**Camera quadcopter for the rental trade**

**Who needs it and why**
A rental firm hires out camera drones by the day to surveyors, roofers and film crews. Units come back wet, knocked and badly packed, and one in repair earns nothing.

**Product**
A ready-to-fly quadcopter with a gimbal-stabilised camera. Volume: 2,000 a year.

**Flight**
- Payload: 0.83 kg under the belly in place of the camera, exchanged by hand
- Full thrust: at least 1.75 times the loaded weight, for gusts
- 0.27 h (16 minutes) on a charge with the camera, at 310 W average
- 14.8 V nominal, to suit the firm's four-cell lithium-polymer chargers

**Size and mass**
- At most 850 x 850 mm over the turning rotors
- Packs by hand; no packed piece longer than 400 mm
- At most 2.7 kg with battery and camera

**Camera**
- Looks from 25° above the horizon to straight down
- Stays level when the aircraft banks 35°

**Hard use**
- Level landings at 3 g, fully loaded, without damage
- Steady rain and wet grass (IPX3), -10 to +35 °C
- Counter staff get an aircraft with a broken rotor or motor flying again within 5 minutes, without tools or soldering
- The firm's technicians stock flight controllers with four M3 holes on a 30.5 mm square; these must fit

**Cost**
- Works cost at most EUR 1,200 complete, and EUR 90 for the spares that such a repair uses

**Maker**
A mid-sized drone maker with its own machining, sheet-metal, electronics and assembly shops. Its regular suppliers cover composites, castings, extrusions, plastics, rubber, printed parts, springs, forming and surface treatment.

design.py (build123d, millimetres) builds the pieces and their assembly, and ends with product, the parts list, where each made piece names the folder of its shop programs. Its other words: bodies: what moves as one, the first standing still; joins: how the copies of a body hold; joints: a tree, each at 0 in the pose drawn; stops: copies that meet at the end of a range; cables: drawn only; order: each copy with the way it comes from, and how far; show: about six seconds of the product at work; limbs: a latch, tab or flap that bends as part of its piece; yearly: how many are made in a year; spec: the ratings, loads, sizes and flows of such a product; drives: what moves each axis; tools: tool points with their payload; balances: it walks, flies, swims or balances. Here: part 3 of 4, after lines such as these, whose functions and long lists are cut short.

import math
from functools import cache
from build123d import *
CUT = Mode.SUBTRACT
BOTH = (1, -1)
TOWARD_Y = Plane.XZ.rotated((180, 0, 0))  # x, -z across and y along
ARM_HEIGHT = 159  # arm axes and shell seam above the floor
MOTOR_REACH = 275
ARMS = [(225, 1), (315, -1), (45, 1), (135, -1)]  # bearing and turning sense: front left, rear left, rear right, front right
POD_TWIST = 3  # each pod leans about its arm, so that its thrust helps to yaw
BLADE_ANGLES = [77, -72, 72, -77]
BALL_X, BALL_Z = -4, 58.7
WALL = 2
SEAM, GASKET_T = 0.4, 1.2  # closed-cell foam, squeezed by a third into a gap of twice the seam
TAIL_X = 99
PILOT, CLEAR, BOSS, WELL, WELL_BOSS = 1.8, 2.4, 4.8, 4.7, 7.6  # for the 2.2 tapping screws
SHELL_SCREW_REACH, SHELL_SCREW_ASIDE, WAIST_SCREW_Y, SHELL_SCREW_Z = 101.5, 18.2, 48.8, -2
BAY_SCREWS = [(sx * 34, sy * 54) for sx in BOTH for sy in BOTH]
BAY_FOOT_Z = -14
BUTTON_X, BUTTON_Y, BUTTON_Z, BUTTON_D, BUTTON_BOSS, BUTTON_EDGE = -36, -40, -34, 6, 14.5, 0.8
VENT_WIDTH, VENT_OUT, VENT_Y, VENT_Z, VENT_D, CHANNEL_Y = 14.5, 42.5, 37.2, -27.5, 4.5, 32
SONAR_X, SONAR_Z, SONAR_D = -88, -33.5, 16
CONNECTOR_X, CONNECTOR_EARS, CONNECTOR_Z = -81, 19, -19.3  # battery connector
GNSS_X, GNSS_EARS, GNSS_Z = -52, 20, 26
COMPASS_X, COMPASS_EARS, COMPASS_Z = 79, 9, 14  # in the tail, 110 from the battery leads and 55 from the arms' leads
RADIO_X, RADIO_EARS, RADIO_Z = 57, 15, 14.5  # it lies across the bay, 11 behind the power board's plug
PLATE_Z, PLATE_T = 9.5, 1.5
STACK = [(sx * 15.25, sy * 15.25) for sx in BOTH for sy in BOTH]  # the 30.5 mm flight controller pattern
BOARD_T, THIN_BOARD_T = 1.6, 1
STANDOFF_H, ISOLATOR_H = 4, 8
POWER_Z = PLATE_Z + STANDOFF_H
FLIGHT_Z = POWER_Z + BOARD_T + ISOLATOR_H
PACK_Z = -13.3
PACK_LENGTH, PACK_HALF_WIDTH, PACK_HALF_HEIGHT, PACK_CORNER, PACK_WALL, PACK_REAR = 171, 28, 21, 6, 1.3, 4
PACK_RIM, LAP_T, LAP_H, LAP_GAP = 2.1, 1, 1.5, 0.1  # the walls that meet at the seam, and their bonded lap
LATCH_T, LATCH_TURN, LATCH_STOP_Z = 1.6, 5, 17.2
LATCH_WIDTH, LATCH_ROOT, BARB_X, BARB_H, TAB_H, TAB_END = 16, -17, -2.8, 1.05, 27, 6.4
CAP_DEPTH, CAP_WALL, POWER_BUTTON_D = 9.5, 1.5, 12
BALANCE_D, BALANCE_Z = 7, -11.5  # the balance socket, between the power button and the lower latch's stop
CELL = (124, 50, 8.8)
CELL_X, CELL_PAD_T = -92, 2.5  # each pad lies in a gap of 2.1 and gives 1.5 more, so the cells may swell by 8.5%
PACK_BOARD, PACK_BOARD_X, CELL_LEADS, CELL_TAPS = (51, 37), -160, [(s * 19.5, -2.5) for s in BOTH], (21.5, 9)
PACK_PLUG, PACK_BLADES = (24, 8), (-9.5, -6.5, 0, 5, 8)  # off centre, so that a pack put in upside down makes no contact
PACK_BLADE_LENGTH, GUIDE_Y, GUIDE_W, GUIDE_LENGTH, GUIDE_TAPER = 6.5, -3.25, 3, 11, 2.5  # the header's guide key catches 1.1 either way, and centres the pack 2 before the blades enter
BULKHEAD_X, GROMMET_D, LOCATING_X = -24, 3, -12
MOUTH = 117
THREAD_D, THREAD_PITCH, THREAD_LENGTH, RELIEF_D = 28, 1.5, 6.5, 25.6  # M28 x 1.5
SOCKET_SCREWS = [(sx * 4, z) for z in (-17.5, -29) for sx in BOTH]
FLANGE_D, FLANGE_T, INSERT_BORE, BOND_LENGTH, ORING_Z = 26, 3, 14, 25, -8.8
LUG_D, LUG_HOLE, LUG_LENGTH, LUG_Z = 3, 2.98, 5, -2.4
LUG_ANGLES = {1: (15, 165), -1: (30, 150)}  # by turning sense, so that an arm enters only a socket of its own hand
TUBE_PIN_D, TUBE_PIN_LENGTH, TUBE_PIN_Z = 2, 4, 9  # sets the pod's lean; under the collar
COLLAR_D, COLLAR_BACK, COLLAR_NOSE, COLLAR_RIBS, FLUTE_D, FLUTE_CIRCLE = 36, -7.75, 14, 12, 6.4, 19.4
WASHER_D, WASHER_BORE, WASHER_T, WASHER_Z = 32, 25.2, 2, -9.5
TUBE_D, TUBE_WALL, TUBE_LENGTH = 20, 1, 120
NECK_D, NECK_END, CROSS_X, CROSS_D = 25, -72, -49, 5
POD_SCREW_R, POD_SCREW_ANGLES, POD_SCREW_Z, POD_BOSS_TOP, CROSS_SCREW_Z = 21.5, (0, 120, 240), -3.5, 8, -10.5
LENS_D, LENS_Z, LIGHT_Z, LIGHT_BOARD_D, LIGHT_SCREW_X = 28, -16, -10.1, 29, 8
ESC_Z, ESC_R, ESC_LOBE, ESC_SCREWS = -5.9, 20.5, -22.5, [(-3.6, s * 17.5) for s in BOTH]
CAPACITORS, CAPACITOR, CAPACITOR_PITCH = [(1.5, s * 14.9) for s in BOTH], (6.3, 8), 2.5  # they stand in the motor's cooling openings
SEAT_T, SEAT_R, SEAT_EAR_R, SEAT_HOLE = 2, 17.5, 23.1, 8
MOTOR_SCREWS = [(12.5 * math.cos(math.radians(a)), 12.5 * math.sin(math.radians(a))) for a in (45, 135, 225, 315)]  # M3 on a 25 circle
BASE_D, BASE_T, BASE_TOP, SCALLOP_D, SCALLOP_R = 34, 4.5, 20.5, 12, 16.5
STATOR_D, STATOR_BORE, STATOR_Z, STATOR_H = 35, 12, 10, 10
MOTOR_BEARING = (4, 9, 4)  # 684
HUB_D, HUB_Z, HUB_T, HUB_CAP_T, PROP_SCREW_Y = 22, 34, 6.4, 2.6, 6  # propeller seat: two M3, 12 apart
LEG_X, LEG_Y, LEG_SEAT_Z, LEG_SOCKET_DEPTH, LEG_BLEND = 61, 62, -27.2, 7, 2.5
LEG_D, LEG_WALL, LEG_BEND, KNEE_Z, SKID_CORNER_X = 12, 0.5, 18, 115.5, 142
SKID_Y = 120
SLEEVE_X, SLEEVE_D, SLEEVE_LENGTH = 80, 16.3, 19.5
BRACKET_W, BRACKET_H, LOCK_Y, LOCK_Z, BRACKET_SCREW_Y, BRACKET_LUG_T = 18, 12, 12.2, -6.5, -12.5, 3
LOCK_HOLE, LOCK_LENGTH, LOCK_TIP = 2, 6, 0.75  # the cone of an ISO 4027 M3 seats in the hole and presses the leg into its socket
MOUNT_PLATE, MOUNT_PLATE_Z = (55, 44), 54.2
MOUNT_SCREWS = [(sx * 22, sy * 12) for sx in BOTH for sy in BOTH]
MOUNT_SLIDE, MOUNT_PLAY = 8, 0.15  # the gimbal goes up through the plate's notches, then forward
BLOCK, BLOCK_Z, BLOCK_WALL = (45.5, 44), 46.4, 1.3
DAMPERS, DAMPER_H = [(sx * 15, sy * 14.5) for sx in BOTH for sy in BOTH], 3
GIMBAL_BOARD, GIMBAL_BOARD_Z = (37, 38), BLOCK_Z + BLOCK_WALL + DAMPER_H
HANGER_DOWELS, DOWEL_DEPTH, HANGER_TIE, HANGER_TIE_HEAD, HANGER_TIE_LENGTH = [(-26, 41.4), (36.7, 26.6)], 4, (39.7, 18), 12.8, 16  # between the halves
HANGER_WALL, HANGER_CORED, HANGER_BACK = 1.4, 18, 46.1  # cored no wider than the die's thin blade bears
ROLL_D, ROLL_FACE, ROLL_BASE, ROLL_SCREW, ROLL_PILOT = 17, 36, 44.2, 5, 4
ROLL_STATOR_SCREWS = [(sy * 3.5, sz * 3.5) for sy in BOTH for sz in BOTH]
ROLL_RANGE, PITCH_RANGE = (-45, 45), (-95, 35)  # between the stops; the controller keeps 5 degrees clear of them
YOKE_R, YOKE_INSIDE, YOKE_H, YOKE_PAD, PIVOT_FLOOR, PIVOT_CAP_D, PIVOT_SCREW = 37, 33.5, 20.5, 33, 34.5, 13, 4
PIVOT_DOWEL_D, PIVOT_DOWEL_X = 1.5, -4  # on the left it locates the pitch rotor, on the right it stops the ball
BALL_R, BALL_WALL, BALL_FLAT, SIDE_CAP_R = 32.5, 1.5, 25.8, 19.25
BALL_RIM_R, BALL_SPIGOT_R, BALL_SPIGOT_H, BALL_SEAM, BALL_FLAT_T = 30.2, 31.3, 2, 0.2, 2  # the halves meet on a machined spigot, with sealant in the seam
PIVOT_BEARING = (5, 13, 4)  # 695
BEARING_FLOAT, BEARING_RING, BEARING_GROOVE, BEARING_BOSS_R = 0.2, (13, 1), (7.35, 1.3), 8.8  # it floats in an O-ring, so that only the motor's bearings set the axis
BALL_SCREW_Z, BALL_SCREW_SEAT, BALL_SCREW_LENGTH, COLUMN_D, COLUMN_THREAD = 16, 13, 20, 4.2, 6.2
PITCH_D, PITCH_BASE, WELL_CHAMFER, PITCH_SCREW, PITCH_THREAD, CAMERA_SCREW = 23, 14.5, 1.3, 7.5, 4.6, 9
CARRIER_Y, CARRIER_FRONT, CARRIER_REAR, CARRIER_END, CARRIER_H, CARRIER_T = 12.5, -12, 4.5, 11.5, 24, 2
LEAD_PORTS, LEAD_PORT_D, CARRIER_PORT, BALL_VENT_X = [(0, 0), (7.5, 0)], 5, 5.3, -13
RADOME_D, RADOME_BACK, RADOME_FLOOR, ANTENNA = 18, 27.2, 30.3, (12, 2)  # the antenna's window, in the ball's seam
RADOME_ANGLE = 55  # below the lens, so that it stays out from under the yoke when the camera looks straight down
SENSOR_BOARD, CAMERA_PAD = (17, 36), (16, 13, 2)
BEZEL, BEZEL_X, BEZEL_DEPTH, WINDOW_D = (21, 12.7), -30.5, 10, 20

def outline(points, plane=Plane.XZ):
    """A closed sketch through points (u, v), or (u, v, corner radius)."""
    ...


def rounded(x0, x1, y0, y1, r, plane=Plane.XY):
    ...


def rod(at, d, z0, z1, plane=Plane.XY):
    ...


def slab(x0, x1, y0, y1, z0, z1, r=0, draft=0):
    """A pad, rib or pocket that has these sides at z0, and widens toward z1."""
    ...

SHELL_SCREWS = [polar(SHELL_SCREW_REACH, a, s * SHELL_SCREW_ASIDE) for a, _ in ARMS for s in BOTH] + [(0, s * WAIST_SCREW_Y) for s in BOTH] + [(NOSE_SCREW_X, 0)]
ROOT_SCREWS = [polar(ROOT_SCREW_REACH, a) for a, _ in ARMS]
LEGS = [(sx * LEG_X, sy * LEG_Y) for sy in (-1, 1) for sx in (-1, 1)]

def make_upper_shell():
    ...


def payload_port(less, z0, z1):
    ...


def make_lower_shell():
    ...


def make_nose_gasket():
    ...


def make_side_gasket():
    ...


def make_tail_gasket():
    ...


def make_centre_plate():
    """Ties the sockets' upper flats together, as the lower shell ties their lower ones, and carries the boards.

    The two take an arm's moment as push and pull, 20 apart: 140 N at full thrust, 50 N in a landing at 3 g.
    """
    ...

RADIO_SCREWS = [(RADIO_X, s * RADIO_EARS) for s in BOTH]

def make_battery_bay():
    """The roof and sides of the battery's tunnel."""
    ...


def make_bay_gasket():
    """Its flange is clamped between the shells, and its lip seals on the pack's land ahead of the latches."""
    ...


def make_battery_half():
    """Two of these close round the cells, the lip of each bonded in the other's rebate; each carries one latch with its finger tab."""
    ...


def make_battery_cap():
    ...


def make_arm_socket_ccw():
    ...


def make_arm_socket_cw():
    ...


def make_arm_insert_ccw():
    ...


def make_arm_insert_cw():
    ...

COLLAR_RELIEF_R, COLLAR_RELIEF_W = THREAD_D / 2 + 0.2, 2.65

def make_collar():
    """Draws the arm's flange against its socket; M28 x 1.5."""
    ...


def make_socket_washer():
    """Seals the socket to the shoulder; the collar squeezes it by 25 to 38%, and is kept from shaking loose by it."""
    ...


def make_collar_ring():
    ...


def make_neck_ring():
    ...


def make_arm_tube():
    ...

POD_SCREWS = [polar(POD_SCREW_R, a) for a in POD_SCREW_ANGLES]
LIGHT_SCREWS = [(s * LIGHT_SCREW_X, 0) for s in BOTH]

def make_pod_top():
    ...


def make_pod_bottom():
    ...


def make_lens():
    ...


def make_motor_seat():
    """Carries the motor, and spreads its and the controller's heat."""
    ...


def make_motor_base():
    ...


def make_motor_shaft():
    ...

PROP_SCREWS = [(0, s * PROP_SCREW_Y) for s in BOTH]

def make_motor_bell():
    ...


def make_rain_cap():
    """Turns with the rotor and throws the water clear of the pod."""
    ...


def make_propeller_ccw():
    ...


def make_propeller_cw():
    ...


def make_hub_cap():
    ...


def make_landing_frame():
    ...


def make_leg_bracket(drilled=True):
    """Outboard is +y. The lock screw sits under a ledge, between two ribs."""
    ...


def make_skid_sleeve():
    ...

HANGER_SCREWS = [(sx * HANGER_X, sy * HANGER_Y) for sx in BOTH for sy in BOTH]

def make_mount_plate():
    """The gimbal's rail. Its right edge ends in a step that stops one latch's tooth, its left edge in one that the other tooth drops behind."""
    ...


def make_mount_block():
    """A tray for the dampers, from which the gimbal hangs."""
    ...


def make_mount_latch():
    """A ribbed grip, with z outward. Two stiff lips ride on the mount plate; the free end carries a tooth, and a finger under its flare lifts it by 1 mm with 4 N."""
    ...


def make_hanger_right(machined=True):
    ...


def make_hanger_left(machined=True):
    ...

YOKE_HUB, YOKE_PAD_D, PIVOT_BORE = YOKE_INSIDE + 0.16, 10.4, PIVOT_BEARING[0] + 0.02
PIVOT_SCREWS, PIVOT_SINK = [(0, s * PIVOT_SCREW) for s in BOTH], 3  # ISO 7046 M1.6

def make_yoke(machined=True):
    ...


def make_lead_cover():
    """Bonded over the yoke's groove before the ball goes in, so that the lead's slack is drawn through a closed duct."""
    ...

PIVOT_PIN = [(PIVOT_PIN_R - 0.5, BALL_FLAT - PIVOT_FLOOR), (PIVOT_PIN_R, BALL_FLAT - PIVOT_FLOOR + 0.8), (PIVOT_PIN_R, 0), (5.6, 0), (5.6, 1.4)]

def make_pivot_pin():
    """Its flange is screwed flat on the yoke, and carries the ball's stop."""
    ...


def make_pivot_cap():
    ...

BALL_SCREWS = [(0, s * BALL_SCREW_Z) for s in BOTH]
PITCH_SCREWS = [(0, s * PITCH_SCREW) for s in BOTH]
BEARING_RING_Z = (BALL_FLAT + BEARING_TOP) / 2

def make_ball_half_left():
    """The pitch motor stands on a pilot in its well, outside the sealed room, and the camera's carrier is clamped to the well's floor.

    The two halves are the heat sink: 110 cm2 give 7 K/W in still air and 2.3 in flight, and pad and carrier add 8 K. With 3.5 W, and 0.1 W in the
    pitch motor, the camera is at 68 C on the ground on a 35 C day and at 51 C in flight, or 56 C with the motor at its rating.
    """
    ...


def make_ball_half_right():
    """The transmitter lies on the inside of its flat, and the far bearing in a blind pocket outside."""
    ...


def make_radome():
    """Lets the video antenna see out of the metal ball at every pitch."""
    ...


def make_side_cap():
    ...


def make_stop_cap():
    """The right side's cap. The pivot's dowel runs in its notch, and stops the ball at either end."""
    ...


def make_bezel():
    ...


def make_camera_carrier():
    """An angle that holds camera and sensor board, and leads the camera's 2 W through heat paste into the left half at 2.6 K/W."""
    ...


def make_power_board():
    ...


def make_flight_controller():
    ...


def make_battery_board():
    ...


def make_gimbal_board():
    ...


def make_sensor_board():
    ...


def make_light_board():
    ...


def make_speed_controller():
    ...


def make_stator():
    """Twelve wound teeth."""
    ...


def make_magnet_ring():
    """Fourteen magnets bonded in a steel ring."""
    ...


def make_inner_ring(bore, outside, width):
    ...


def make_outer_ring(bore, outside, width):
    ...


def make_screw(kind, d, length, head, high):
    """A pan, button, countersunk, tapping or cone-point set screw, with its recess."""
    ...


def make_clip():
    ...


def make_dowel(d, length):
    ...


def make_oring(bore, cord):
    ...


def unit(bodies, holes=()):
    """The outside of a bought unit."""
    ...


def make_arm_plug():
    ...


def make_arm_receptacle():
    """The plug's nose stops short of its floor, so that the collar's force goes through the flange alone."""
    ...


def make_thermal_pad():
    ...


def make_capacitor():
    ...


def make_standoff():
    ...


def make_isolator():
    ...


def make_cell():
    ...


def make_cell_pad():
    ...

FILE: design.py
def make_battery_plug():
    """The sprung contacts lie deep in slots that clear the blades, so that only the guide key takes side load. It ends flush with the pack."""
    w, h = (side / 2 - 0.1 for side in PACK_PLUG)
    slot = lambda y, half, start, end: slab(start - PACK_LENGTH, end - PACK_LENGTH, y - half, y + half, -3.3, 3.3)
    slots = [part for y in PACK_BLADES for part in (slot(y, 0.7, 0, 2.5), slot(y, 0.42, 2.5, PACK_BLADE_LENGTH))]
    return unit([slab(PACK_BOARD_X, -PACK_LENGTH, -w, w, -h, h)], slots + [slot(GUIDE_Y, GUIDE_W / 2 + 0.03, 0, GUIDE_LENGTH - 0.3)])


def make_battery_connector():
    face, axis = TAIL_X - PACK_LENGTH - 0.5 - CONNECTOR_X, PACK_Z - CONNECTOR_Z  # half a millimetre short of the plug: the cap stops the pack
    blades = [slab(face, face + PACK_BLADE_LENGTH, y - 0.4, y + 0.4, axis - 2.8, axis + 2.8) for y in PACK_BLADES]
    guide = Solid.make_loft([rounded(GUIDE_Y - w, GUIDE_Y + w, axis - h, axis + h, 0, Plane.YZ.offset(face + x)).outer_wire()
                             for x, w, h in ((0, GUIDE_W / 2, 3.1), (GUIDE_LENGTH - GUIDE_TAPER, GUIDE_W / 2, 3.1), (GUIDE_LENGTH, 0.4, 2))], ruled=True)
    return unit([slab(-6, face, -14, 14, 0, 12, 1), slab(-3.5, 3.5, -CONNECTOR_EARS - 3.5, CONNECTOR_EARS + 3.5, 0, 2, 3), *blades, guide],
                [rod((0, s * CONNECTOR_EARS), CLEAR, -1, 3) for s in BOTH])


def make_button(d, length):
    return unit([rod((0, 0), d - 0.06, -length, 0), rod((0, 0), d + 0.6, 0, 0.4), rod((0, 0), 0.75 * d, 0.4, 0.6)])


def make_balance_socket():
    """Its rubber plug comes out only for the charger."""
    return unit([rod((0, 0), BALANCE_D - 0.06, -12, 0), rod((0, 0), BALANCE_D + 0.6, 0, 0.4), rod((0, 0), 0.75 * BALANCE_D, 0.4, 1.6)])


def make_vent():
    return unit([rod((0, 0), VENT_D - 0.06, 0, 3), rod((0, 0), 7, -0.9, 0)])


def make_sonar():
    return unit([rod((0, 0), SONAR_D, 0, 10), rod((0, 0), SONAR_D - 3.4, -1.4, 0)])


def make_satellite_receiver():
    return unit([slab(-16, 16, -GNSS_EARS - 3, GNSS_EARS + 3, -BOARD_T, 0, 3), slab(-12.5, 12.5, -12.5, 12.5, 0, 4, 1.5), slab(-11, 11, -11, 11, -BOARD_T - 2.4, -BOARD_T)],
                [rod((0, s * GNSS_EARS), CLEAR, -2, 1) for s in BOTH])


def make_compass():
    return unit([slab(-5, 5, -COMPASS_EARS - 3, COMPASS_EARS + 3, -BOARD_T, 0, 2), slab(-3, 3, -4, 4, -BOARD_T - 1.5, -BOARD_T)],
                [rod((0, s * COMPASS_EARS), CLEAR, -2, 1) for s in BOTH])


def make_radio():
    return unit([slab(-RADIO_EARS - 3, RADIO_EARS + 3, -11, 11, 0, BOARD_T, 2), slab(-11, 11, -9, 9, BOARD_T, BOARD_T + 3)], [rod((s * RADIO_EARS, 0), CLEAR, -1, 2) for s in BOTH])


def make_payload_socket():
    return unit([payload_port(0.05, MOUNT_PLATE_Z, MOUNT_PLATE_Z + 6)])


def make_payload_plug():
    return unit([payload_port(0, BLOCK_Z + BLOCK_WALL, MOUNT_PLATE_Z)])


def make_bush(d, bore, length):
    return unit([rod((0, 0), d - 0.04, 0, length)], [rod((0, 0), bore, 0, length)])


def make_grommet():
    half = PACK_RIM / 2 - 0.15
    return unit([rod((0, 0), GROMMET_D + 0.5, -half, half), *(rod((0, 0), 5, s * half, s * (half + 0.9)) for s in BOTH)], [rod((0, 0), 0.5, -2, 2)])


def make_damper():
    return unit([rod((0, 0), 6, 0, DAMPER_H)])


def make_roll_stator():
    with BuildPart() as base:
        revolve(outline([(1.6, ROLL_BASE), (ROLL_D / 2 - 1.2, ROLL_BASE), (ROLL_D / 2, ROLL_BASE - 1.2), (ROLL_D / 2, ROLL_BASE - 3), (7, ROLL_BASE - 3),
                         (7, ROLL_FACE + 3.2), (2.45, ROLL_FACE + 3.2), (2.45, ROLL_BASE - 2.2), (1.6, ROLL_BASE - 2.2)]), Axis.Z)
        add([rod(p, 2, ROLL_BASE - 3.7, ROLL_BASE) for p in ROLL_STATOR_SCREWS] + [slab(-1.55, 1.55, 0, 9, ROLL_BASE - 1.9, ROLL_BASE)], mode=CUT)
    return base.part


def make_roll_rotor():
    pilot = (ROLL_PILOT - 0.03) / 2
    with BuildPart() as bell:
        revolve(outline([(1.6, ROLL_FACE - 1), (pilot - 0.2, ROLL_FACE - 1), (pilot, ROLL_FACE - 0.8), (pilot, ROLL_FACE), (ROLL_D / 2, ROLL_FACE), (ROLL_D / 2, ROLL_BASE - 3.2), (7.2, ROLL_BASE - 3.2), (7.2, ROLL_FACE + 3.1),
                         (2.4, ROLL_FACE + 3.1), (2.4, ROLL_BASE - 2.25), (1.6, ROLL_BASE - 2.25)]), Axis.Z)
        add([rod((0, s * ROLL_SCREW), 2, ROLL_FACE, ROLL_FACE + 3.1) for s in BOTH], mode=CUT)
    return bell.part


def make_pitch_stator():
    y = PITCH_BASE
    with BuildPart() as base:
        revolve(outline([(1.6, y), (PITCH_D / 2, y), (PITCH_D / 2, y + 3), (9, y + 3), (9, y + 9), (2.55, y + 9), (2.55, y + 1.5), (1.6, y + 1.5)]), Axis.Z)
        add([rod(p, 2, y, y + PITCH_THREAD) for p in PITCH_SCREWS], mode=CUT)
    return base.part


def make_pitch_rotor():
    y = PITCH_BASE
    with BuildPart() as bell:
        revolve(outline([(1.6, y + 1.55), (2.5, y + 1.55), (2.5, y + 9.1), (9.3, y + 9.1), (9.3, y + 3.2), (PITCH_D / 2, y + 3.2), (PITCH_D / 2, y + 11.2),
                         (5.6, y + 11.2), (5.6, YOKE_PAD - 0.3), (5.3, YOKE_PAD), (1.6, YOKE_PAD)]), Axis.Z)
        add([rod(p, 1.6, YOKE_PAD - 3.5, YOKE_PAD) for p in PIVOT_SCREWS] + [slab(0, 7, -1.55, 1.55, YOKE_PAD - 2.2, YOKE_PAD)], mode=CUT)
        add(rod((PIVOT_DOWEL_X, 0), PIVOT_DOWEL_D + 0.02, YOKE_PAD - 3.2, YOKE_PAD), mode=CUT)
    return bell.part


def make_camera():
    """Sensor and encoder boards behind an M12 lens."""
    posts = [rod((0, s * CAMERA_SCREW), 4, 0, 4.5) for s in BOTH]
    return unit(posts + [slab(-11, 11, -11, 11, 1.5, 4.5, 2), slab(-7.5, 7.5, -7.5, 7.5, 4.5, 9), rod((0, 0), 14, 9, 16)], [rod((0, s * CAMERA_SCREW), 2, 0, 4.4) for s in BOTH])


def make_camera_pad():
    """Squeezed by a quarter between the camera's back and its carrier."""
    width, high, t = CAMERA_PAD
    return unit([slab(-width / 2, width / 2, -high / 2, high / 2, 0, t)])


def make_video_transmitter():
    return unit([slab(-6, 17, -10, 10, 0, 6, 1)])


def make_video_antenna():
    return unit([rod((0, 0), ANTENNA[0], RADOME_FLOOR - ANTENNA[1], RADOME_FLOOR)])


def make_window():
    return unit([rod((0, 0), WINDOW_D, 0, 1)])


# ---- Where everything sits

FLIP = Rot(180, 0, 0)
ALONG_X, TO_LEFT, TO_RIGHT = Plane.YZ.location, Plane.XZ.location, TOWARD_Y.location
BODY = Pos(0, 0, ARM_HEIGHT)
ON_RIM = BODY * Pos(0, 0, GASKET_T / 2 - SEAM)
PACK = BODY * Pos(TAIL_X, 0, PACK_Z)
BALL = Pos(BALL_X, 0, BALL_Z)
RADOME = BALL * Rot(0, 90 - RADOME_ANGLE, 0) * FLIP

SENSES = [sense for _, sense in ARMS]
RADIALS = [BODY * Rot(0, 0, a) for a, _ in ARMS]
COUPLINGS = [radial * Pos(MOUTH, 0, 0) * ALONG_X for radial in RADIALS]
TUBES = [coupling * Pos(0, 0, FLANGE_T) * Rot(0, 0, sense * POD_TWIST) for coupling, sense in zip(COUPLINGS, SENSES)]
LUGS = [coupling * Rot(0, 0, a) for coupling, sense in zip(COUPLINGS, SENSES) for a in LUG_ANGLES[sense]]
PODS = [radial * Pos(MOTOR_REACH, 0, 0) * Rot(sense * POD_TWIST, 0, 0) for radial, sense in zip(RADIALS, SENSES)]
ROTORS = [pod * Rot(0, 0, angle) for pod, angle in zip(PODS, BLADE_ANGLES)]
BRACKETS = [BODY * Pos(x, y, LEG_SEAT_Z) * Rot(0, 0, 180 * (y < 0)) for x, y in LEGS]
FLANKS = [Rot(0, 0, 180), Rot(0, 0, 0)]
BEARING_LEVELS = (0, BASE_TOP - MOTOR_BEARING[2])
CELL_STACK = 2 * CELL[2]
LOCK_SEAT = LEG_D / 2 - (LOCK_HOLE - LOCK_TIP) / 2 + LOCK_LENGTH
PIVOT_HEAD = PIVOT_FLOOR + PIVOT_PIN[-1][1]

if __name__ == "__main__":
    tapping_6, tapping_8, tapping_9 = (make_screw("tapping", 2.2, length, 4.2, 1.83) for length in (6.5, 8, 9.5))
    tapping_small, tapping_large, sunk_tapping = make_screw("tapping", 1.8, 5, 3.6, 1.4), make_screw("tapping", 2.9, 9.5, 5.5, 2.41), make_screw("countersunk", 2.2, 8, 3.8, 0.8)
    button_m3x5, button_m3x6, button_m25 = make_screw("button", 3, 5, 5.7, 1.65), make_screw("button", 3, 6, 5.7, 1.65), make_screw("button", 2.5, 5, 4.7, 1.4)
    pan_m2x6, pan_m2x8, pan_m2x20 = (make_screw("pan", 2, length, 4, 1.6) for length in (6, 8, BALL_SCREW_LENGTH))
    sunk_m3, sunk_m2x5, sunk_m2x16 = make_screw("countersunk", 3, 16, 6.72, 1.86), *(make_screw("countersunk", 2, length, 4.48, 1.24) for length in (5, HANGER_TIE_LENGTH))
    sunk_m16x3, sunk_m16x4 = (make_screw("countersunk", 1.6, length, PIVOT_SINK, 0.7) for length in (3, 4))
    lug, tube_pin, hanger_dowel = make_dowel(LUG_D, LUG_LENGTH), make_dowel(TUBE_PIN_D, TUBE_PIN_LENGTH), make_dowel(2, 6)
    set_screw, standoff, isolator, vent, damper = make_screw("set", 3, LOCK_LENGTH, 3, 3), make_standoff(), make_isolator(), make_vent(), make_damper()
    side_gasket, tail_gasket, battery_half, cell, cell_pad = make_side_gasket(), make_tail_gasket(), make_battery_half(), make_cell(), make_cell_pad()
    socket_ccw, socket_cw, insert_ccw, insert_cw = make_arm_socket_ccw(), make_arm_socket_cw(), make_arm_insert_ccw(), make_arm_insert_cw()
    receptacle, plug, oring, capacitor = make_arm_receptacle(), make_arm_plug(), make_oring(19.5, 1.5), make_capacitor()
    tube, washer, collar, collar_ring, neck_ring = make_arm_tube(), make_socket_washer(), make_collar(), make_collar_ring(), make_neck_ring()
    pod_top, pod_bottom, lens, light_board, speed_controller = make_pod_top(), make_pod_bottom(), make_lens(), make_light_board(), make_speed_controller()
    seat, thermal_pad, base, stator, magnet_ring = make_motor_seat(), make_thermal_pad(), make_motor_base(), make_stator(), make_magnet_ring()
    bell, shaft, clip, inner_ring, outer_ring = make_motor_bell(), make_motor_shaft(), make_clip(), make_inner_ring(*MOTOR_BEARING), make_outer_ring(*MOTOR_BEARING)
    rain_cap, hub_cap, propeller_ccw, propeller_cw = make_rain_cap(), make_hub_cap(), make_propeller_ccw(), make_propeller_cw()
    landing_frame, bracket, sleeve = make_landing_frame(), make_leg_bracket(), make_skid_sleeve()
    latch, lead_seal, pivot_cap = make_mount_latch(), make_bush(LEAD_PORT_D, 2.8, PITCH_BASE - CARRIER_Y + CARRIER_T), make_pivot_cap()

    assembly = Compound(children=[
        BODY * make_lower_shell(),  # Lower shell-1
        BODY * make_upper_shell(),  # Upper shell-1
        ON_RIM * make_nose_gasket(),  # Nose gasket-1
        *[ON_RIM * Rot(a, 0, 0) * side_gasket for a in (0, 180)],  # Side gasket
        *[ON_RIM * Rot(a, 0, 0) * tail_gasket for a in (0, 180)],  # Tail gasket
        *[BODY * Pos(*p, SHELL_SCREW_Z) * FLIP * tapping_8 for p in SHELL_SCREWS],  # Shell screw
        BODY * Pos(BUTTON_X, BUTTON_Y, BUTTON_Z) * TO_LEFT * make_button(BUTTON_D, 8),  # Safety button-1
        *[BODY * Pos(0, s * VENT_Y, VENT_Z) * vent for s in BOTH],  # Vent
        BODY * Pos(SONAR_X, 0, SONAR_Z) * make_sonar(),  # Sonar-1
        BODY * Pos(GNSS_X, 0, GNSS_Z) * make_satellite_receiver(),  # Satellite receiver-1
        *[BODY * Pos(GNSS_X, s * GNSS_EARS, GNSS_Z - BOARD_T) * FLIP * tapping_6 for s in BOTH],  # Receiver screw
        BODY * Pos(COMPASS_X, 0, COMPASS_Z) * make_compass(),  # Compass-1
        *[BODY * Pos(COMPASS_X, s * COMPASS_EARS, COMPASS_Z - BOARD_T) * FLIP * tapping_6 for s in BOTH],  # Compass screw
        BODY * make_battery_bay(),  # Battery bay-1
        *[BODY * Pos(*p, BAY_FOOT_Z - WALL) * FLIP * tapping_8 for p in BAY_SCREWS],  # Bay screw
        PACK * make_bay_gasket(),  # Bay gasket-1
        BODY * Pos(CONNECTOR_X, 0, CONNECTOR_Z) * make_battery_connector(),  # Battery connector-1
        *[BODY * Pos(CONNECTOR_X, s * CONNECTOR_EARS, CONNECTOR_Z + 2) * tapping_8 for s in BOTH],  # Connector screw
        BODY * Pos(RADIO_X, 0, RADIO_Z) * Rot(0, 0, 90) * make_radio(),  # Radio-1
        *[BODY * Pos(*p, RADIO_Z + BOARD_T) * tapping_6 for p in RADIO_SCREWS],  # Radio screw
        BODY * Pos(0, 0, PLATE_Z) * make_centre_plate(),  # Centre plate-1
        *[BODY * Pos(*p, PLATE_Z) * standoff for p in STACK],  # Standoff
        BODY * Pos(0, 0, POWER_Z) * make_power_board(),  # Power board-1
        *[BODY * Pos(*p, POWER_Z + BOARD_T) * isolator for p in STACK],  # Isolator
        BODY * Pos(0, 0, FLIGHT_Z) * make_flight_controller(),  # Flight controller-1
        *[BODY * Pos(*p, FLIGHT_Z + BOARD_T) * button_m3x5 for p in STACK],  # Controller screw

        *[PACK * Rot(a, 0, 0) * battery_half for a in (180, 0)],  # Battery half
        PACK * make_battery_cap(),  # Battery cap-1
        PACK * Pos(CAP_DEPTH, 0, 0) * ALONG_X * make_button(POWER_BUTTON_D, 12),  # Power button-1
        PACK * Pos(CAP_DEPTH, 0, BALANCE_Z) * ALONG_X * make_balance_socket(),  # Balance socket-1
        *[PACK * Pos(CELL_X, 0, k * CELL[2] - CELL_STACK) * cell for k in range(4)],  # Cell
        *[PACK * Rot(a, 0, 0) * Pos(CELL_X, 0, CELL_STACK - 0.2) * cell_pad for a in (180, 0)],  # Cell pad
        PACK * Pos(PACK_BOARD_X + BOARD_T, 0, 0) * Rot(0, 180, 0) * ALONG_X * make_battery_board(),  # Battery board-1
        PACK * make_battery_plug(),  # Battery plug-1
        PACK * Pos(BULKHEAD_X, 0, 0) * ALONG_X * make_grommet(),  # Battery grommet-1

        *[c * socket_ccw for c in COUPLINGS[0::2]],  # Arm socket CCW
        *[c * socket_cw for c in COUPLINGS[1::2]],  # Arm socket CW
        *[BODY * Pos(*p, -PLATE_Z - WALL) * FLIP * button_m3x6 for p in ROOT_SCREWS],  # Root screw
        *[c * Pos(x, PLATE_Z + PLATE_T, z) * TO_RIGHT * button_m25 for c in COUPLINGS for x, z in SOCKET_SCREWS],  # Socket screw
        *[c * receptacle for c in COUPLINGS],  # Arm receptacle
        *[c * plug for c in COUPLINGS],  # Arm plug
        *[c * insert_ccw for c in COUPLINGS[0::2]],  # Arm insert CCW
        *[c * insert_cw for c in COUPLINGS[1::2]],  # Arm insert CW
        *[place * Pos(FLANGE_D / 2 - 0.2 - LUG_LENGTH, 0, LUG_Z) * ALONG_X * lug for place in LUGS],  # Lug
        *[c * Pos(0, 0, ORING_Z) * oring for c in COUPLINGS],  # Arm O-ring
        *[c * Pos(0, 0, WASHER_Z) * washer for c in COUPLINGS],  # Socket washer
        *[c * collar for c in COUPLINGS],  # Collar
        *[c * Pos(0, 0, COLLAR_NOSE) * collar_ring for c in COUPLINGS],  # Collar ring
        *[t * tube for t in TUBES],  # Arm tube
        *[t * Pos(0, TUBE_D / 2 - 0.1, TUBE_PIN_Z - FLANGE_T) * TO_LEFT * tube_pin for t in TUBES],  # Tube pin
        *[c * Pos(0, 0, MOTOR_REACH + NECK_END - MOUTH) * FLIP * neck_ring for c in COUPLINGS],  # Neck ring

        *[p * pod_bottom for p in PODS],  # Pod bottom
        *[p * pod_top for p in PODS],  # Pod top
        *[p * Pos(*at, POD_SCREW_Z) * FLIP * tapping_9 for p in PODS for at in POD_SCREWS],  # Pod screw
        *[p * Pos(CROSS_X, 0, CROSS_SCREW_Z) * FLIP * tapping_8 for p in PODS],  # Cross screw
        *[p * lens for p in PODS[:2]],  # Blue lens
        *[p * lens for p in PODS[2:]],  # Red lens
        *[p * Pos(0, 0, LIGHT_Z + THIN_BOARD_T) * FLIP * light_board for p in PODS],  # Light board
        *[p * Pos(*at, LIGHT_Z + THIN_BOARD_T) * tapping_small for p in PODS for at in LIGHT_SCREWS],  # Light screw
        *[p * Pos(0, 0, ESC_Z + BOARD_T) * FLIP * speed_controller for p in PODS],  # Speed controller
        *[p * Pos(*at, ESC_Z + BOARD_T) * capacitor for p in PODS for at in CAPACITORS],  # Bulk capacitor
        *[p * Pos(*at, ESC_Z + BOARD_T) * tapping_6 for p in PODS for at in ESC_SCREWS],  # Speed controller screw
        *[p * Pos(0, 0, ESC_Z + BOARD_T - 0.35) * thermal_pad for p in PODS],  # Thermal pad
        *[p * Pos(0, 0, -SEAT_T) * seat for p in PODS],  # Motor seat
        *[p * Pos(*at, -SEAT_T) * FLIP * button_m3x6 for p in PODS for at in MOTOR_SCREWS],  # Motor screw
        *[p * base for p in PODS],  # Motor base
        *[p * stator for p in PODS],  # Stator
        *[p * Pos(0, 0, z) * outer_ring for p in PODS for z in BEARING_LEVELS],  # Motor bearing outer ring
        *[p * Pos(0, 0, z) * inner_ring for p in PODS for z in BEARING_LEVELS],  # Motor bearing inner ring
        *[r * shaft for r in ROTORS],  # Motor shaft
        *[r * Pos(0, 0, -0.6) * clip for r in ROTORS],  # Shaft clip
        *[r * magnet_ring for r in ROTORS],  # Magnet ring
        *[r * bell for r in ROTORS],  # Motor bell
        *[r * rain_cap for r in ROTORS],  # Rain cap
        *[r * Pos(0, 0, HUB_Z) * propeller_ccw for r in ROTORS[0::2]],  # Propeller CCW
        *[r * Pos(0, 0, HUB_Z) * propeller_cw for r in ROTORS[1::2]],  # Propeller CW
        *[r * Pos(0, 0, HUB_Z + HUB_T) * hub_cap for r in ROTORS],  # Hub cap
        *[r * Pos(*at, HUB_Z + HUB_T + HUB_CAP_T) * sunk_m3 for r in ROTORS for at in PROP_SCREWS],  # Propeller screw

        *[b * bracket for b in BRACKETS],  # Leg bracket
        *[b * Pos(0, BRACKET_SCREW_Y, -BRACKET_LUG_T) * FLIP * tapping_large for b in BRACKETS],  # Bracket screw
        *[b * Pos(0, LOCK_SEAT, LOCK_Z) * TO_RIGHT * set_screw for b in BRACKETS],  # Lock screw
        *[f * landing_frame for f in FLANKS],  # Landing frame
        *[f * Pos(s * SLEEVE_X, SKID_Y, SLEEVE_D / 2) * ALONG_X * sleeve for f in FLANKS for s in BOTH],  # Skid sleeve

        BALL * Pos(0, 0, MOUNT_PLATE_Z) * make_mount_plate(),  # Mount plate-1
        *[BALL * Pos(*p, MOUNT_PLATE_Z + 0.3) * FLIP * sunk_tapping for p in MOUNT_SCREWS],  # Mount screw
        BALL * make_payload_socket(),  # Payload socket-1
        BALL * make_payload_plug(),  # Payload plug-1
        BALL * make_mount_block(),  # Mount block-1
        *[BALL * f * Pos(0, -BLOCK[1] / 2 - MOUNT_PLAY, 0) * TO_LEFT * latch for f in FLANKS],  # Mount latch
        *[BALL * Pos(*p, BLOCK_Z + BLOCK_WALL) * damper for p in DAMPERS],  # Damper
        BALL * Pos(0, 0, GIMBAL_BOARD_Z) * make_gimbal_board(),  # Gimbal board-1
        *[BALL * Pos(*p, GIMBAL_BOARD_Z + THIN_BOARD_T) * pan_m2x6 for p in HANGER_SCREWS],  # Hanger screw
        BALL * make_hanger_right(),  # Hanger right-1
        BALL * make_hanger_left(),  # Hanger left-1
        *[BALL * TO_LEFT * Pos(*p, -3) * hanger_dowel for p in HANGER_DOWELS],  # Hanger dowel
        BALL * Pos(HANGER_TIE[0], HANGER_TIE_HEAD, HANGER_TIE[1]) * TO_RIGHT * sunk_m2x16,  # Hanger tie screw-1
        BALL * ALONG_X * make_roll_stator(),  # Roll stator-1
        *[BALL * Pos(HANGER_BACK, *p) * ALONG_X * sunk_m2x5 for p in ROLL_STATOR_SCREWS],  # Roll stator screw
        BALL * ALONG_X * make_roll_rotor(),  # Roll rotor-1
        *[BALL * Pos(YOKE_HUB, 0, s * ROLL_SCREW) * ALONG_X * FLIP * sunk_m2x5 for s in BOTH],  # Roll rotor screw
        BALL * make_yoke(),  # Yoke-1
        BALL * make_lead_cover(),  # Lead cover-1
        BALL * TO_LEFT * make_pitch_rotor(),  # Pitch rotor-1
        *[BALL * TO_LEFT * Pos(*p, PIVOT_FLOOR) * sunk_m16x4 for p in PIVOT_SCREWS],  # Pitch rotor screw
        BALL * TO_LEFT * Pos(PIVOT_DOWEL_X, 0, PIVOT_FLOOR - 4) * make_dowel(PIVOT_DOWEL_D, 4),  # Pitch rotor dowel-1
        BALL * TO_RIGHT * Pos(0, 0, PIVOT_FLOOR) * make_pivot_pin(),  # Pivot pin-1
        *[BALL * TO_RIGHT * Pos(*p, PIVOT_HEAD) * sunk_m16x3 for p in PIVOT_SCREWS],  # Pivot screw
        BALL * TO_RIGHT * Pos(PIVOT_DOWEL_X, 0, PIVOT_HEAD - 5) * make_dowel(PIVOT_DOWEL_D, 5),  # Stop pin-1
        BALL * TO_RIGHT * Pos(0, 0, BALL_FLAT) * make_inner_ring(*PIVOT_BEARING),  # Pivot bearing inner ring-1
        BALL * TO_RIGHT * Pos(0, 0, BALL_FLAT) * make_outer_ring(*PIVOT_BEARING),  # Pivot bearing outer ring-1
        BALL * TO_RIGHT * Pos(0, 0, BEARING_RING_Z) * make_oring(*BEARING_RING),  # Bearing O-ring-1
        *[BALL * way * Pos(0, 0, PIVOT_FLOOR) * pivot_cap for way in (TO_LEFT, TO_RIGHT)],  # Pivot cap
        BALL * TO_LEFT * make_pitch_stator(),  # Pitch stator-1
        *[BALL * TO_LEFT * Pos(*p, CARRIER_Y - CARRIER_T) * FLIP * pan_m2x8 for p in PITCH_SCREWS],  # Pitch stator screw
        BALL * make_camera_carrier(),  # Camera carrier-1
        *[BALL * TO_LEFT * Pos(*p, CARRIER_Y - CARRIER_T) * lead_seal for p in LEAD_PORTS],  # Lead seal
        BALL * Pos(CARRIER_FRONT, 0, 0) * Rot(0, 0, 180) * ALONG_X * make_camera(),  # Camera-1
        BALL * Pos(CARRIER_FRONT, 0, 0) * Rot(0, 0, 180) * ALONG_X * make_camera_pad(),  # Camera pad-1
        BALL * Pos(CARRIER_FRONT + CARRIER_T, 0, 0) * ALONG_X * make_sensor_board(),  # Sensor board-1
        *[BALL * Pos(CARRIER_FRONT + CARRIER_T + THIN_BOARD_T, 0, s * CAMERA_SCREW) * ALONG_X * pan_m2x6 for s in BOTH],  # Camera screw
        BALL * TO_RIGHT * Pos(0, 0, BALL_FLAT - BALL_FLAT_T) * FLIP * make_video_transmitter(),  # Video transmitter-1
        RADOME * make_radome(),  # Radome-1
        RADOME * make_video_antenna(),  # Video antenna-1
        BALL * TO_LEFT * make_ball_half_left(),  # Ball half left-1
        BALL * TO_RIGHT * make_ball_half_right(),  # Ball half right-1
        BALL * TO_RIGHT * Pos(BALL_VENT_X, 0, BALL_FLAT - BALL_FLAT_T) * vent,  # Ball vent-1
        *[BALL * TO_RIGHT * Pos(*p, BALL_SCREW_SEAT) * pan_m2x20 for p in BALL_SCREWS],  # Ball screw
        BALL * TO_LEFT * make_side_cap(),  # Side cap-1
        BALL * TO_RIGHT * make_stop_cap(),  # Stop cap-1
        BALL * make_bezel(),  # Bezel-1
        BALL * Pos(BEZEL_X, 0, 0) * ALONG_X * make_window(),  # Window-1
    ])


# ---- The product

def spot(place, *point):
    return [round(v, 3) for v in (place * Pos(*point)).position]


def way(place, *direction):
    return [round(v, 5) for v in (place * Pos(*direction)).position - place.position]


def copies(name, count, first=1):
    return [f"{name}-{k}" for k in range(first, first + count)]


def share(name, count, arm):
    """The copies that belong to one arm."""
    return copies(name, count, (arm - 1) * count + 1)


def put(what, direction=None, travel=20):
    step = {"put": [what] if isinstance(what, str) else what}
    return {**step, "from": direction, "travel": travel} if direction else step


def made(material, finish, *names, **more):
    return {name: {"folder": name.lower().replace(" ", "_"), "material": material, "finish": finish, **more} for name in names}


def bought(what, finish, material, grams, **more):
    return {"bought": what, "finish": finish, "material": material, "grams": grams, **more}


def thread(d, pitch, start, end, male=False):
    return {"male": male, "d": d, "pitch": pitch, "from": list(start), "to": list(end)}


UP, DOWN, FORE, AFT, LEFT, RIGHT = [0, 0, 1], [0, 0, -1], [-1, 0, 0], [1, 0, 0], [0, -1, 0], [0, 1, 0]
GREY, GIMBAL_GREY, BLACK, BRIGHT = "#a9ab9b paint", "#8b8d81 paint", "#1b1b1d plastic", "aluminium"
ALLOY, BLACK_ALLOY = "aluminium 6061-T6", "#1a1a1c anodised aluminium"
MOTOR = "frameless outrunner motor 3510, 460 rpm/V, 30 A, 12 teeth and 14 magnets"
ROLL_MOTOR = "brushless gimbal motor 17 x 8, hollow shaft, two bearings, 12-bit magnetic encoder, 12 V 0.8 A"
PITCH_MOTOR = "brushless gimbal motor 23 x 11, hollow shaft, two bearings, 12-bit magnetic encoder, 12 V 0.8 A"

pieces = {
    **made("PA6-GF30", GREY, "Lower shell", "Pod top", "Pod bottom", "Rain cap"),
    **made("PC-ABS", GREY, "Upper shell", "Battery cap"),
    **made("PC-ABS V0", "#7d8074 plastic", "Battery half"),
    **made("PC-ABS V0", BLACK, "Battery bay"),
    **made("foam", "black foam", "Nose gasket", "Side gasket", "Tail gasket", "Socket washer"),  # closed-cell EPDM sponge
    **made("rubber EPDM", "black rubber", "Bay gasket", "Skid sleeve"),
    **made("aluminium 5052-H32", BLACK_ALLOY, "Centre plate", "Mount plate", "Camera carrier"),
    **made("aluminium 5052-H32", BRIGHT, "Motor seat"),
    **made(ALLOY, BRIGHT, "Arm insert CCW", "Arm insert CW", "Collar ring", "Neck ring", "Hub cap", "Pivot cap", "Motor base"),
    **made(ALLOY, BLACK_ALLOY, "Arm tube", "Motor bell"),
    **made(ALLOY, BRIGHT, "Arm socket CCW", "Arm socket CW", threads=[thread(THREAD_D, THREAD_PITCH, (0, 0, 0), (0, 0, -THREAD_LENGTH), True)]),
    **made(ALLOY, BLACK_ALLOY, "Collar", threads=[thread(THREAD_D, THREAD_PITCH, (0, 0, COLLAR_BACK), (0, 0, FLANGE_T - COLLAR_RELIEF_W))]),
    **made("stainless steel 304", "#2c2c30 paint", "Landing frame"),
    **made("stainless steel 303", "stainless steel", "Motor shaft", "Pivot pin"),
    **made("PA6-GF30", BLACK, "Propeller CCW", "Propeller CW"),
    **made("PA6-GF30", "#333335 plastic", "Leg bracket"),
    **made("PC-ABS", BLACK, "Mount block", "Side cap", "Stop cap", "Bezel"),
    **made("PC-ABS", "#5a5a5c plastic", "Mount latch"),
    **made("PC-ABS", GIMBAL_GREY, "Radome"),
    **made("PET", BLACK, "Lead cover"),
    **made("aluminium A380", GIMBAL_GREY, "Hanger right", "Hanger left", "Yoke", "Ball half left", "Ball half right"),
    **made("FR4", "green", "Power board", "Flight controller", "Battery board", "Speed controller", "Light board", "Gimbal board", "Sensor board"),
    "Blue lens": {"folder": "lens", "material": "PC", "finish": "#0a5cff plastic"},
    "Red lens": {"folder": "lens", "material": "PC", "finish": "#e0100c plastic"},
    "Stator": bought(MOTOR, "copper", "electrical steel M270-35A", 48),
    "Magnet ring": bought(MOTOR, "blackened steel", "steel", 23),
    "Roll stator": bought(ROLL_MOTOR, BLACK_ALLOY, "aluminium", 5, threads=[thread(2, 0.4, (*p, ROLL_BASE), (*p, ROLL_BASE - 3.7)) for p in ROLL_STATOR_SCREWS]),
    "Roll rotor": bought(ROLL_MOTOR, BLACK_ALLOY, "aluminium", 4, threads=[thread(2, 0.4, (0, s * ROLL_SCREW, ROLL_FACE), (0, s * ROLL_SCREW, ROLL_FACE + 3.1)) for s in BOTH]),
    "Pitch stator": bought(PITCH_MOTOR, BLACK_ALLOY, "aluminium", 11, threads=[thread(2, 0.4, (*p, PITCH_BASE), (*p, PITCH_BASE + PITCH_THREAD)) for p in PITCH_SCREWS]),
    "Pitch rotor": bought(PITCH_MOTOR, BLACK_ALLOY, "aluminium", 9, threads=[thread(1.6, 0.35, (*p, YOKE_PAD), (*p, YOKE_PAD - 3.5)) for p in PIVOT_SCREWS]),
    "Camera": bought("camera module 1080p, 60 frames/s, M12 lens, 12 V 2 W", BLACK, "plastic", 14, threads=[thread(2, 0.4, (0, s * CAMERA_SCREW, 0), (0, s * CAMERA_SCREW, 4.4)) for s in BOTH]),
    "Video transmitter": bought("video transmitter module 5.8 GHz with coaxial socket, 12 V 1.5 W", "tin", "steel", 10),
    "Video antenna": bought("self-adhesive ceramic antenna 5.8 GHz, 12 x 2, with coaxial lead", "#c9b79a plastic", "ceramic", 1),
    "Window": bought("coated optical window 20 x 1", "clear", "glass", 0.8),
    "Satellite receiver": bought("GPS, GLONASS and BeiDou receiver module with patch antenna, 5 V 0.3 W", "#c9b79a plastic", "ceramic", 17),
    "Compass": bought("three-axis magnetometer module, I2C, 5 V 0.01 W", "green", "FR4", 1),
    "Radio": bought("radio link module 2.4 GHz with two chip antennas, 5 V 1 W", "tin", "FR4", 7),
    "Sonar": bought("sealed ultrasonic range finder 16 mm, 40 kHz, 5 V 0.1 W", BLACK, "plastic", 5),
    "Safety button": bought("sealed momentary push button 6 mm, 24 V 50 mA", "#2e2e30 plastic", "plastic", 1),
    "Power button": bought("sealed momentary push button 12 mm with charge light, 24 V 50 mA", BLACK, "plastic", 4),
    "Balance socket": bought("sealed round socket 7 mm with potted back and rubber plug, 5 poles, 1 A", BLACK, "plastic", 1.5),
    **{name: bought("bonded membrane vent 4.5 mm, IP67", "#4a4c46 plastic", "plastic", 0.2) for name in ("Vent", "Ball vent")},
    "Cell": bought("lithium polymer pouch cell 8.8 x 50 x 124, 3.7 V, 5.8 Ah, 15 C lasting and 30 C for 10 s", "aluminium", "aluminium laminate", 116),
    "Cell pad": bought("soft self-adhesive foam pad 110 x 38 x 2.5", "black foam", "foam", 1.5),
    "Battery plug": bought("blind-mate battery plug with guide slot and shrouded female contacts, 5 poles, 90 A lasting and 150 A for 10 s", BLACK, "PA6", 7),
    "Battery connector": bought("blind-mate battery header with tapered guide key, blades and flange, 5 poles, 90 A lasting and 150 A for 10 s", BLACK, "PA6", 9),
    "Arm plug": bought("keyed round plug 15 mm, potted, 2 x 30 A and 3 signal poles", BLACK, "PA6", 3),
    "Arm receptacle": bought("keyed round receptacle 13 mm with lead sleeve, 2 x 30 A and 3 signal poles", BLACK, "PA6", 3),
    "Payload socket": bought("sealed leaf-spring contact block for sliding engagement, 6 poles, 2 A", BLACK, "PA6", 1),
    "Payload plug": bought("contact block with flat gold pads and a plug lead, 6 poles, 2 A", BLACK, "PA6", 0.8),
    "Thermal pad": bought("silicone thermal gap pad 11 x 22 x 3 with an 8 mm hole, 3 W/mK", "#7fa6c9 rubber", "silicone", 1.6),
    "Camera pad": bought("self-adhesive silicone thermal gap pad 16 x 13 x 2, 5 W/mK", "#7fa6c9 rubber", "silicone", 1.2),
    "Bulk capacitor": bought("polymer aluminium capacitor 220 uF 25 V, 6.3 x 8, 3.3 A ripple", "aluminium", "aluminium", 0.5),
    "Damper": bought("self-adhesive gel damper 6 x 3", "#3c6fb0 rubber", "TPE", 0.1),
    "Isolator": bought("rubber vibration mount 6.5 x 8, M3 male and female", "black rubber", "steel and rubber", 1,
                       threads=[thread(3, 0.5, (0, 0, 0), (0, 0, -5), True), thread(3, 0.5, (0, 0, ISOLATOR_H), (0, 0, ISOLATOR_H - 4.5))]),
    **{name: {"bought": size, "finish": "stainless steel"} for size, names in {
        "TAPPING 2.2x6.5": ["Receiver screw", "Compass screw", "Radio screw", "Speed controller screw"],
        "TAPPING 2.2x8": ["Connector screw", "Cross screw"],
        "TAPPING 2.2x9.5": ["Pod screw"],
        "TAPPING 2.9x9.5": ["Bracket screw"],
        "ISO7380 M3x5": ["Controller screw"],
        "ISO7380 M3x6": ["Motor screw", "Root screw"],
        "ISO7380 M2.5x5": ["Socket screw"],
        "ISO10642 M3x16": ["Propeller screw"],
        "ISO10642 M2x5": ["Roll rotor screw", "Roll stator screw"],
        "ISO10642 M2x16": ["Hanger tie screw"],
        "ISO7045 M2x6": ["Hanger screw", "Camera screw"],
        "ISO7045 M2x8": ["Pitch stator screw"],
        "ISO7045 M2x20": ["Ball screw"],
        "ISO2338 1.5x4": ["Pitch rotor dowel"],
        "ISO2338 1.5x5": ["Stop pin"],
        "ISO2338 2x4": ["Tube pin"],
        "ISO2338 2x6": ["Hanger dowel"],
        "ISO2338 3x5": ["Lug"],
        "DIN6799 3.2": ["Shaft clip"],
        "STANDOFF M3x4": ["Standoff"],
        "BEARING 684": ["Motor bearing inner ring", "Motor bearing outer ring"],
        "BEARING 695": ["Pivot bearing inner ring", "Pivot bearing outer ring"],
    }.items() for name in names},
    "Mount screw": bought("countersunk tapping screw ISO 7050 ST2.2 x 8", "stainless steel", "stainless steel 304", 0.2, threads=[thread(2.2, -0.8, (0, 0, -1), (0, 0, -8), True)]),
    "Light screw": bought("thread-forming pan screw for plastics 1.8 x 5", "stainless steel", "stainless steel 304", 0.15, threads=[thread(1.8, -0.8, (0, 0, 0), (0, 0, -5), True)]),
    **{name: bought("self-sealing pan-head tapping screw 2.2 x 8, with a captive O-ring seal under its head", "stainless steel", "stainless steel 304", 0.3,
                    threads=[thread(2.2, -0.8, (0, 0, 0), (0, 0, -8), True)]) for name in ("Shell screw", "Bay screw")},
    **{name: bought(f"countersunk screw ISO 7046 M1.6 x {length}", "stainless steel", "stainless steel 304", 0.06, threads=[thread(1.6, 0.35, (0, 0, -0.7), (0, 0, -length), True)])
       for name, length in (("Pivot screw", 3), ("Pitch rotor screw", 4))},
    "Battery grommet": bought("sealing grommet for a 3 mm hole, slit for a flat cable", "black rubber", "silicone", 0.05),
    "Lead seal": bought("nylon potting bush 5 x 2.8 x 4, filled with silicone round the cores", "white plastic", "PA6", 0.03),
    "Lock screw": bought("cone-point set screw ISO 4027 M3 x 6", "blackened steel", "stainless steel 304", 0.2, threads=[thread(3, 0.5, (0, 0, 0), (0, 0, -LOCK_LENGTH), True)]),
    "Arm O-ring": {"bought": "ORING 19.5x1.5", "material": "silicone"},
    "Bearing O-ring": {"bought": "ORING 13x1", "material": "silicone"},
}

GASKETS = ["Nose gasket-1", *copies("Side gasket", 2), *copies("Tail gasket", 2)]
BALL_HALVES = ["Ball half left-1", "Ball half right-1"]
LENSES = copies("Blue lens", 2) + copies("Red lens", 2)
PROPELLERS, SOCKETS, INSERTS = ([f"{name} {hand}-{k}" for k in (1, 2) for hand in ("CCW", "CW")] for name in ("Propeller", "Arm socket", "Arm insert"))

bodies = {
    "frame": ["Lower shell-1"],
    "battery": [*copies("Battery half", 2), *copies("Cell", 4), *copies("Cell pad", 2), "Battery cap-1", "Power button-1", "Balance socket-1", "Battery board-1", "Battery plug-1", "Battery grommet-1"],
    "yoke": ["Yoke-1", "Lead cover-1", "Roll rotor-1", "Pitch rotor-1", "Pitch rotor dowel-1", "Pivot pin-1", "Stop pin-1", "Pivot bearing inner ring-1",
             *copies("Roll rotor screw", 2), *copies("Pitch rotor screw", 2), *copies("Pivot screw", 2), *copies("Pivot cap", 2)],
    "ball": [*BALL_HALVES, "Camera carrier-1", "Camera-1", "Camera pad-1", "Sensor board-1", "Video transmitter-1", "Video antenna-1", "Radome-1", "Ball vent-1", "Pitch stator-1",
             "Pivot bearing outer ring-1", "Bearing O-ring-1", "Bezel-1", "Window-1", "Side cap-1", "Stop cap-1",
             *copies("Lead seal", 2), *copies("Pitch stator screw", 2), *copies("Camera screw", 2), *copies("Ball screw", 2)],
}

joints = [
    {"name": "roll", "type": "hinge", "on": "frame", "moves": "yoke", "at": spot(BALL, ROLL_FACE + 3, 0, 0), "axis": AFT, "range": list(ROLL_RANGE)},
    {"name": "pitch", "type": "hinge", "on": "yoke", "moves": "ball", "at": spot(BALL, 0, 0, 0), "axis": RIGHT, "range": list(PITCH_RANGE)},
    {"name": "battery", "type": "slide", "on": "frame", "moves": "battery", "at": spot(PACK, -80, 0, 0), "axis": AFT, "range": [0, PACK_LENGTH + 12], "comes_out": True,
     "after": {"lower latch": LATCH_TURN, "upper latch": LATCH_TURN}, "holds_by": ["Battery half-1", "Lower shell-1"]},
]
stops = [*[{"joint": "roll", "at": at, "between": ["Yoke-1", half]} for at, half in zip(ROLL_RANGE, ("Hanger right-1", "Hanger left-1"))],
         *[{"joint": "pitch", "at": at, "between": ["Stop cap-1", "Stop pin-1"]} for at in PITCH_RANGE]]
limbs = [{"name": name, "of": half, "box": [[LATCH_ROOT, -LATCH_WIDTH / 2 - 0.5, PACK_HALF_HEIGHT - 2], [TAB_END + 1, LATCH_WIDTH / 2 + 0.5, TAB_H + 1]],
          "at": spot(PACK, LATCH_ROOT, 0, s * (PACK_HALF_HEIGHT - LATCH_T / 2)), "axis": [0, s, 0], "range": [0, LATCH_TURN]}
         for name, half, s in (("lower latch", "Battery half-1", -1), ("upper latch", "Battery half-2", 1))]
# What motors of these sizes give: 0.004 and 0.008 N m per root watt, at 2.3 W lasting and 9.6 W peak
drives = [
    {"joint": "roll", "by": ["Roll stator-1", "Roll rotor-1"], "rated": 0.006, "peak": 0.012, "speed": 120, "brake": False},
    {"joint": "pitch", "by": ["Pitch stator-1", "Pitch rotor-1"], "rated": 0.012, "peak": 0.025, "speed": 120, "brake": False},
]
# Every machine screw goes in with medium thread locker; no join says so
joins = [
    *[[g, "Lower shell-1", "glue"] for g in GASKETS + ["Bay gasket-1", "Safety button-1", "Sonar-1", "Payload socket-1", *copies("Vent", 2)]],
    *[[s, "Centre plate-1", "press"] for s in copies("Standoff", 4)],  # self-clinching
    *[[s, f"Landing frame-{k // 2 + 1}", "press"] for k, s in enumerate(copies("Skid sleeve", 4))],  # stretched on
    ["Battery half-1", "Battery half-2", "glue"], *[["Battery cap-1", half, "glue"] for half in copies("Battery half", 2)],  # methacrylate in the laps
    ["Power button-1", "Battery cap-1", "glue"], ["Balance socket-1", "Battery cap-1", "glue"], ["Battery plug-1", "Battery board-1", "solder"],
    *[[f"Cell-{k}", f"Cell-{k + 1}", "glue"] for k in (1, 2, 3)],  # double-sided tape
    *[[f"Cell pad-{k}", other, "glue"] for k, cell in ((1, "Cell-1"), (2, "Cell-4")) for other in (cell, f"Battery half-{k}")],
    ["Payload plug-1", "Mount block-1", "glue"], *[[dowel, "Hanger left-1", "press"] for dowel in copies("Hanger dowel", 2)],
    *[[latch, "Mount block-1", "glue"] for latch in copies("Mount latch", 2)], ["Mount latch-2", "Mount plate-1", "snap"],  # the lips of both carry, and this tooth locks
    *[[d, other, "glue"] for d in copies("Damper", 4) for other in ("Mount block-1", "Gimbal board-1")],
    ["Lead cover-1", "Yoke-1", "glue"], *[[seal, "Ball half left-1", "glue"] for seal in copies("Lead seal", 2)], ["Ball vent-1", "Ball half right-1", "glue"],
    [*BALL_HALVES, "glue"], *[[part, half, "glue"] for part in ("Bezel-1", "Radome-1") for half in BALL_HALVES],  # one bead of elastic sealant; the screws carry the halves
    ["Pitch rotor dowel-1", "Yoke-1", "press"], ["Stop pin-1", "Pivot pin-1", "press"], ["Pivot bearing outer ring-1", "Bearing O-ring-1", "press"],
    *[[cap, "Yoke-1", "glue"] for cap in copies("Pivot cap", 2)],  # on silicone, so that they can be prised off
    ["Side cap-1", "Ball half left-1", "press"], ["Stop cap-1", "Ball half right-1", "press"],
    ["Window-1", "Bezel-1", "glue"], ["Video antenna-1", "Radome-1", "glue"],
    ["Video transmitter-1", "Ball half right-1", "glue"], ["Camera pad-1", "Camera carrier-1", "glue"],  # heat-conducting adhesive
]
arm_groups, arm_steps, propeller_steps = [], [], []

for n, (coupling, pod, rotor, sense) in enumerate(zip(COUPLINGS, PODS, ROTORS, SENSES), 1):
    up, down, out, inward = way(pod, 0, 0, 1), way(pod, 0, 0, -1), way(pod, 1, 0, 0), way(pod, -1, 0, 0)
    inner, outer, lugs = share("Motor bearing inner ring", 2, n), share("Motor bearing outer ring", 2, n), share("Lug", 2, n)
    socket_copy, insert_copy, capacitors = SOCKETS[n - 1], INSERTS[n - 1], share("Bulk capacitor", 2, n)
    bodies[f"rotor {n}"] = [f"{name}-{n}" for name in ("Motor bell", "Magnet ring", "Motor shaft", "Shaft clip", "Rain cap", "Hub cap")] + [PROPELLERS[n - 1], *inner, *share("Propeller screw", 2, n)]
    bodies[f"collar {n}"] = [f"Collar-{n}", f"Collar ring-{n}"]
    joints += [
        {"name": f"rotor {n}", "type": "hinge", "on": "frame", "moves": f"rotor {n}", "at": spot(pod, 0, 0, STATOR_Z), "axis": way(pod, 0, 0, sense)},
        {"name": f"collar {n}", "type": "screw", "on": "frame", "moves": f"collar {n}", "at": spot(coupling, 0, 0, 0), "axis": out, "pitch": THREAD_PITCH,
         "range": [0, -360 * COLLAR_BACK / THREAD_PITCH], "comes_out": True, "holds_by": [f"Collar-{n}", insert_copy]},
    ]
    # 0.0208 N m/A: 15 A lasting and 30 A peak; 6,800 rpm at 14.8 V
    drives.append({"joint": f"rotor {n}", "by": [f"Stator-{n}", f"Magnet ring-{n}"], "rated": 0.3, "peak": 0.6, "speed": 40800, "brake": False})
    joins += [
        *[[f"{a}-{n}", f"{b}-{n}", "glue"] for a, b in (
            ("Collar ring", "Collar"), ("Neck ring", "Arm tube"), ("Arm tube", "Pod bottom"), ("Stator", "Motor base"), ("Magnet ring", "Motor bell"), ("Thermal pad", "Speed controller"))],
        [f"Arm receptacle-{n}", socket_copy, "glue"], [f"Arm plug-{n}", insert_copy, "glue"], [f"Arm tube-{n}", insert_copy, "glue"],
        *[[part, f"Speed controller-{n}", "solder"] for part in capacitors],
        [LENSES[n - 1], f"Pod bottom-{n}", "glue"], [f"Motor shaft-{n}", f"Motor bell-{n}", "press"], [f"Shaft clip-{n}", f"Motor shaft-{n}", "snap"],
        *[[pin, insert_copy, "press"] for pin in [*lugs, f"Tube pin-{n}"]],
        *[[ring, f"Motor base-{n}", "press"] for ring in outer],
        *[[ring, f"Motor shaft-{n}", "press"] for ring in inner],  # a push fit between bell and clip
    ]
    arm_groups += [
        {"group": f"bell {n}", "steps": [put(f"Motor bell-{n}"), put(f"Motor shaft-{n}", down, 22)]},
        # a sleeve backs the upper inner ring through the open lower seat; the lower bearing goes on last, by both rings at once, against the shaft's top
        {"group": f"motor {n}", "steps": [
            put(f"Motor base-{n}"), put([inner[1], outer[1]], up), put([f"Stator-{n}", f"Magnet ring-{n}"], up),
            put(f"@bell {n}", up, 30), put([inner[0], outer[0]], down), put(f"Shaft clip-{n}", way(rotor, -1, 0, 0), 25)]},
        {"group": f"motor housing {n}", "steps": [put(f"Pod top-{n}"), put(f"Motor seat-{n}", down), put(f"@motor {n}", up, 30), put(share("Motor screw", 4, n), down)]},
        {"group": f"tube {n}", "steps": [
            put(insert_copy), *[put(pin, way(place, 1, 0, 0)) for pin, place in zip(lugs, LUGS[2 * n - 2:])], put(f"Arm O-ring-{n}", inward), put(f"Arm plug-{n}", inward),
            put(f"Arm tube-{n}", out, 30), put(f"Tube pin-{n}", up), *[put(f"{name}-{n}", out, 140) for name in ("Collar", "Collar ring", "Neck ring")]]},
        {"group": f"controller {n}", "steps": [put(f"Speed controller-{n}"), put(capacitors, up)]},
        {"group": f"arm {n}", "steps": [
            put(f"Pod bottom-{n}"), put(LENSES[n - 1], up), put(f"Light board-{n}", up), put(share("Light screw", 2, n), up), put(f"@tube {n}", up, 25),
            put(f"@controller {n}", up), put(share("Speed controller screw", 2, n), up), put(f"Thermal pad-{n}", up), put(f"@motor housing {n}", up, 25),
            put([*share("Pod screw", 3, n), f"Cross screw-{n}"], down, 25)]},
    ]
    arm_steps.append(put(f"@arm {n}", out, 30))
    propeller_steps += [put(copy, up) for copy in (f"Rain cap-{n}", PROPELLERS[n - 1], f"Hub cap-{n}", share("Propeller screw", 2, n))]

order = [
    put("Lower shell-1"), put(copies("Leg bracket", 4), DOWN), put(copies("Bracket screw", 4), DOWN), put("Sonar-1", UP, 40), put("Safety button-1", LEFT), put(copies("Vent", 2), DOWN),
    put("Mount plate-1", DOWN), put(copies("Mount screw", 4), DOWN), put("Payload socket-1", UP, 50), put("Battery connector-1", UP, 30), put(copies("Connector screw", 2), UP, 30),
    put("Bay gasket-1", UP, 45), put("Battery bay-1", UP), put(copies("Bay screw", 4), DOWN), put("Radio-1", UP), put(copies("Radio screw", 2), UP),
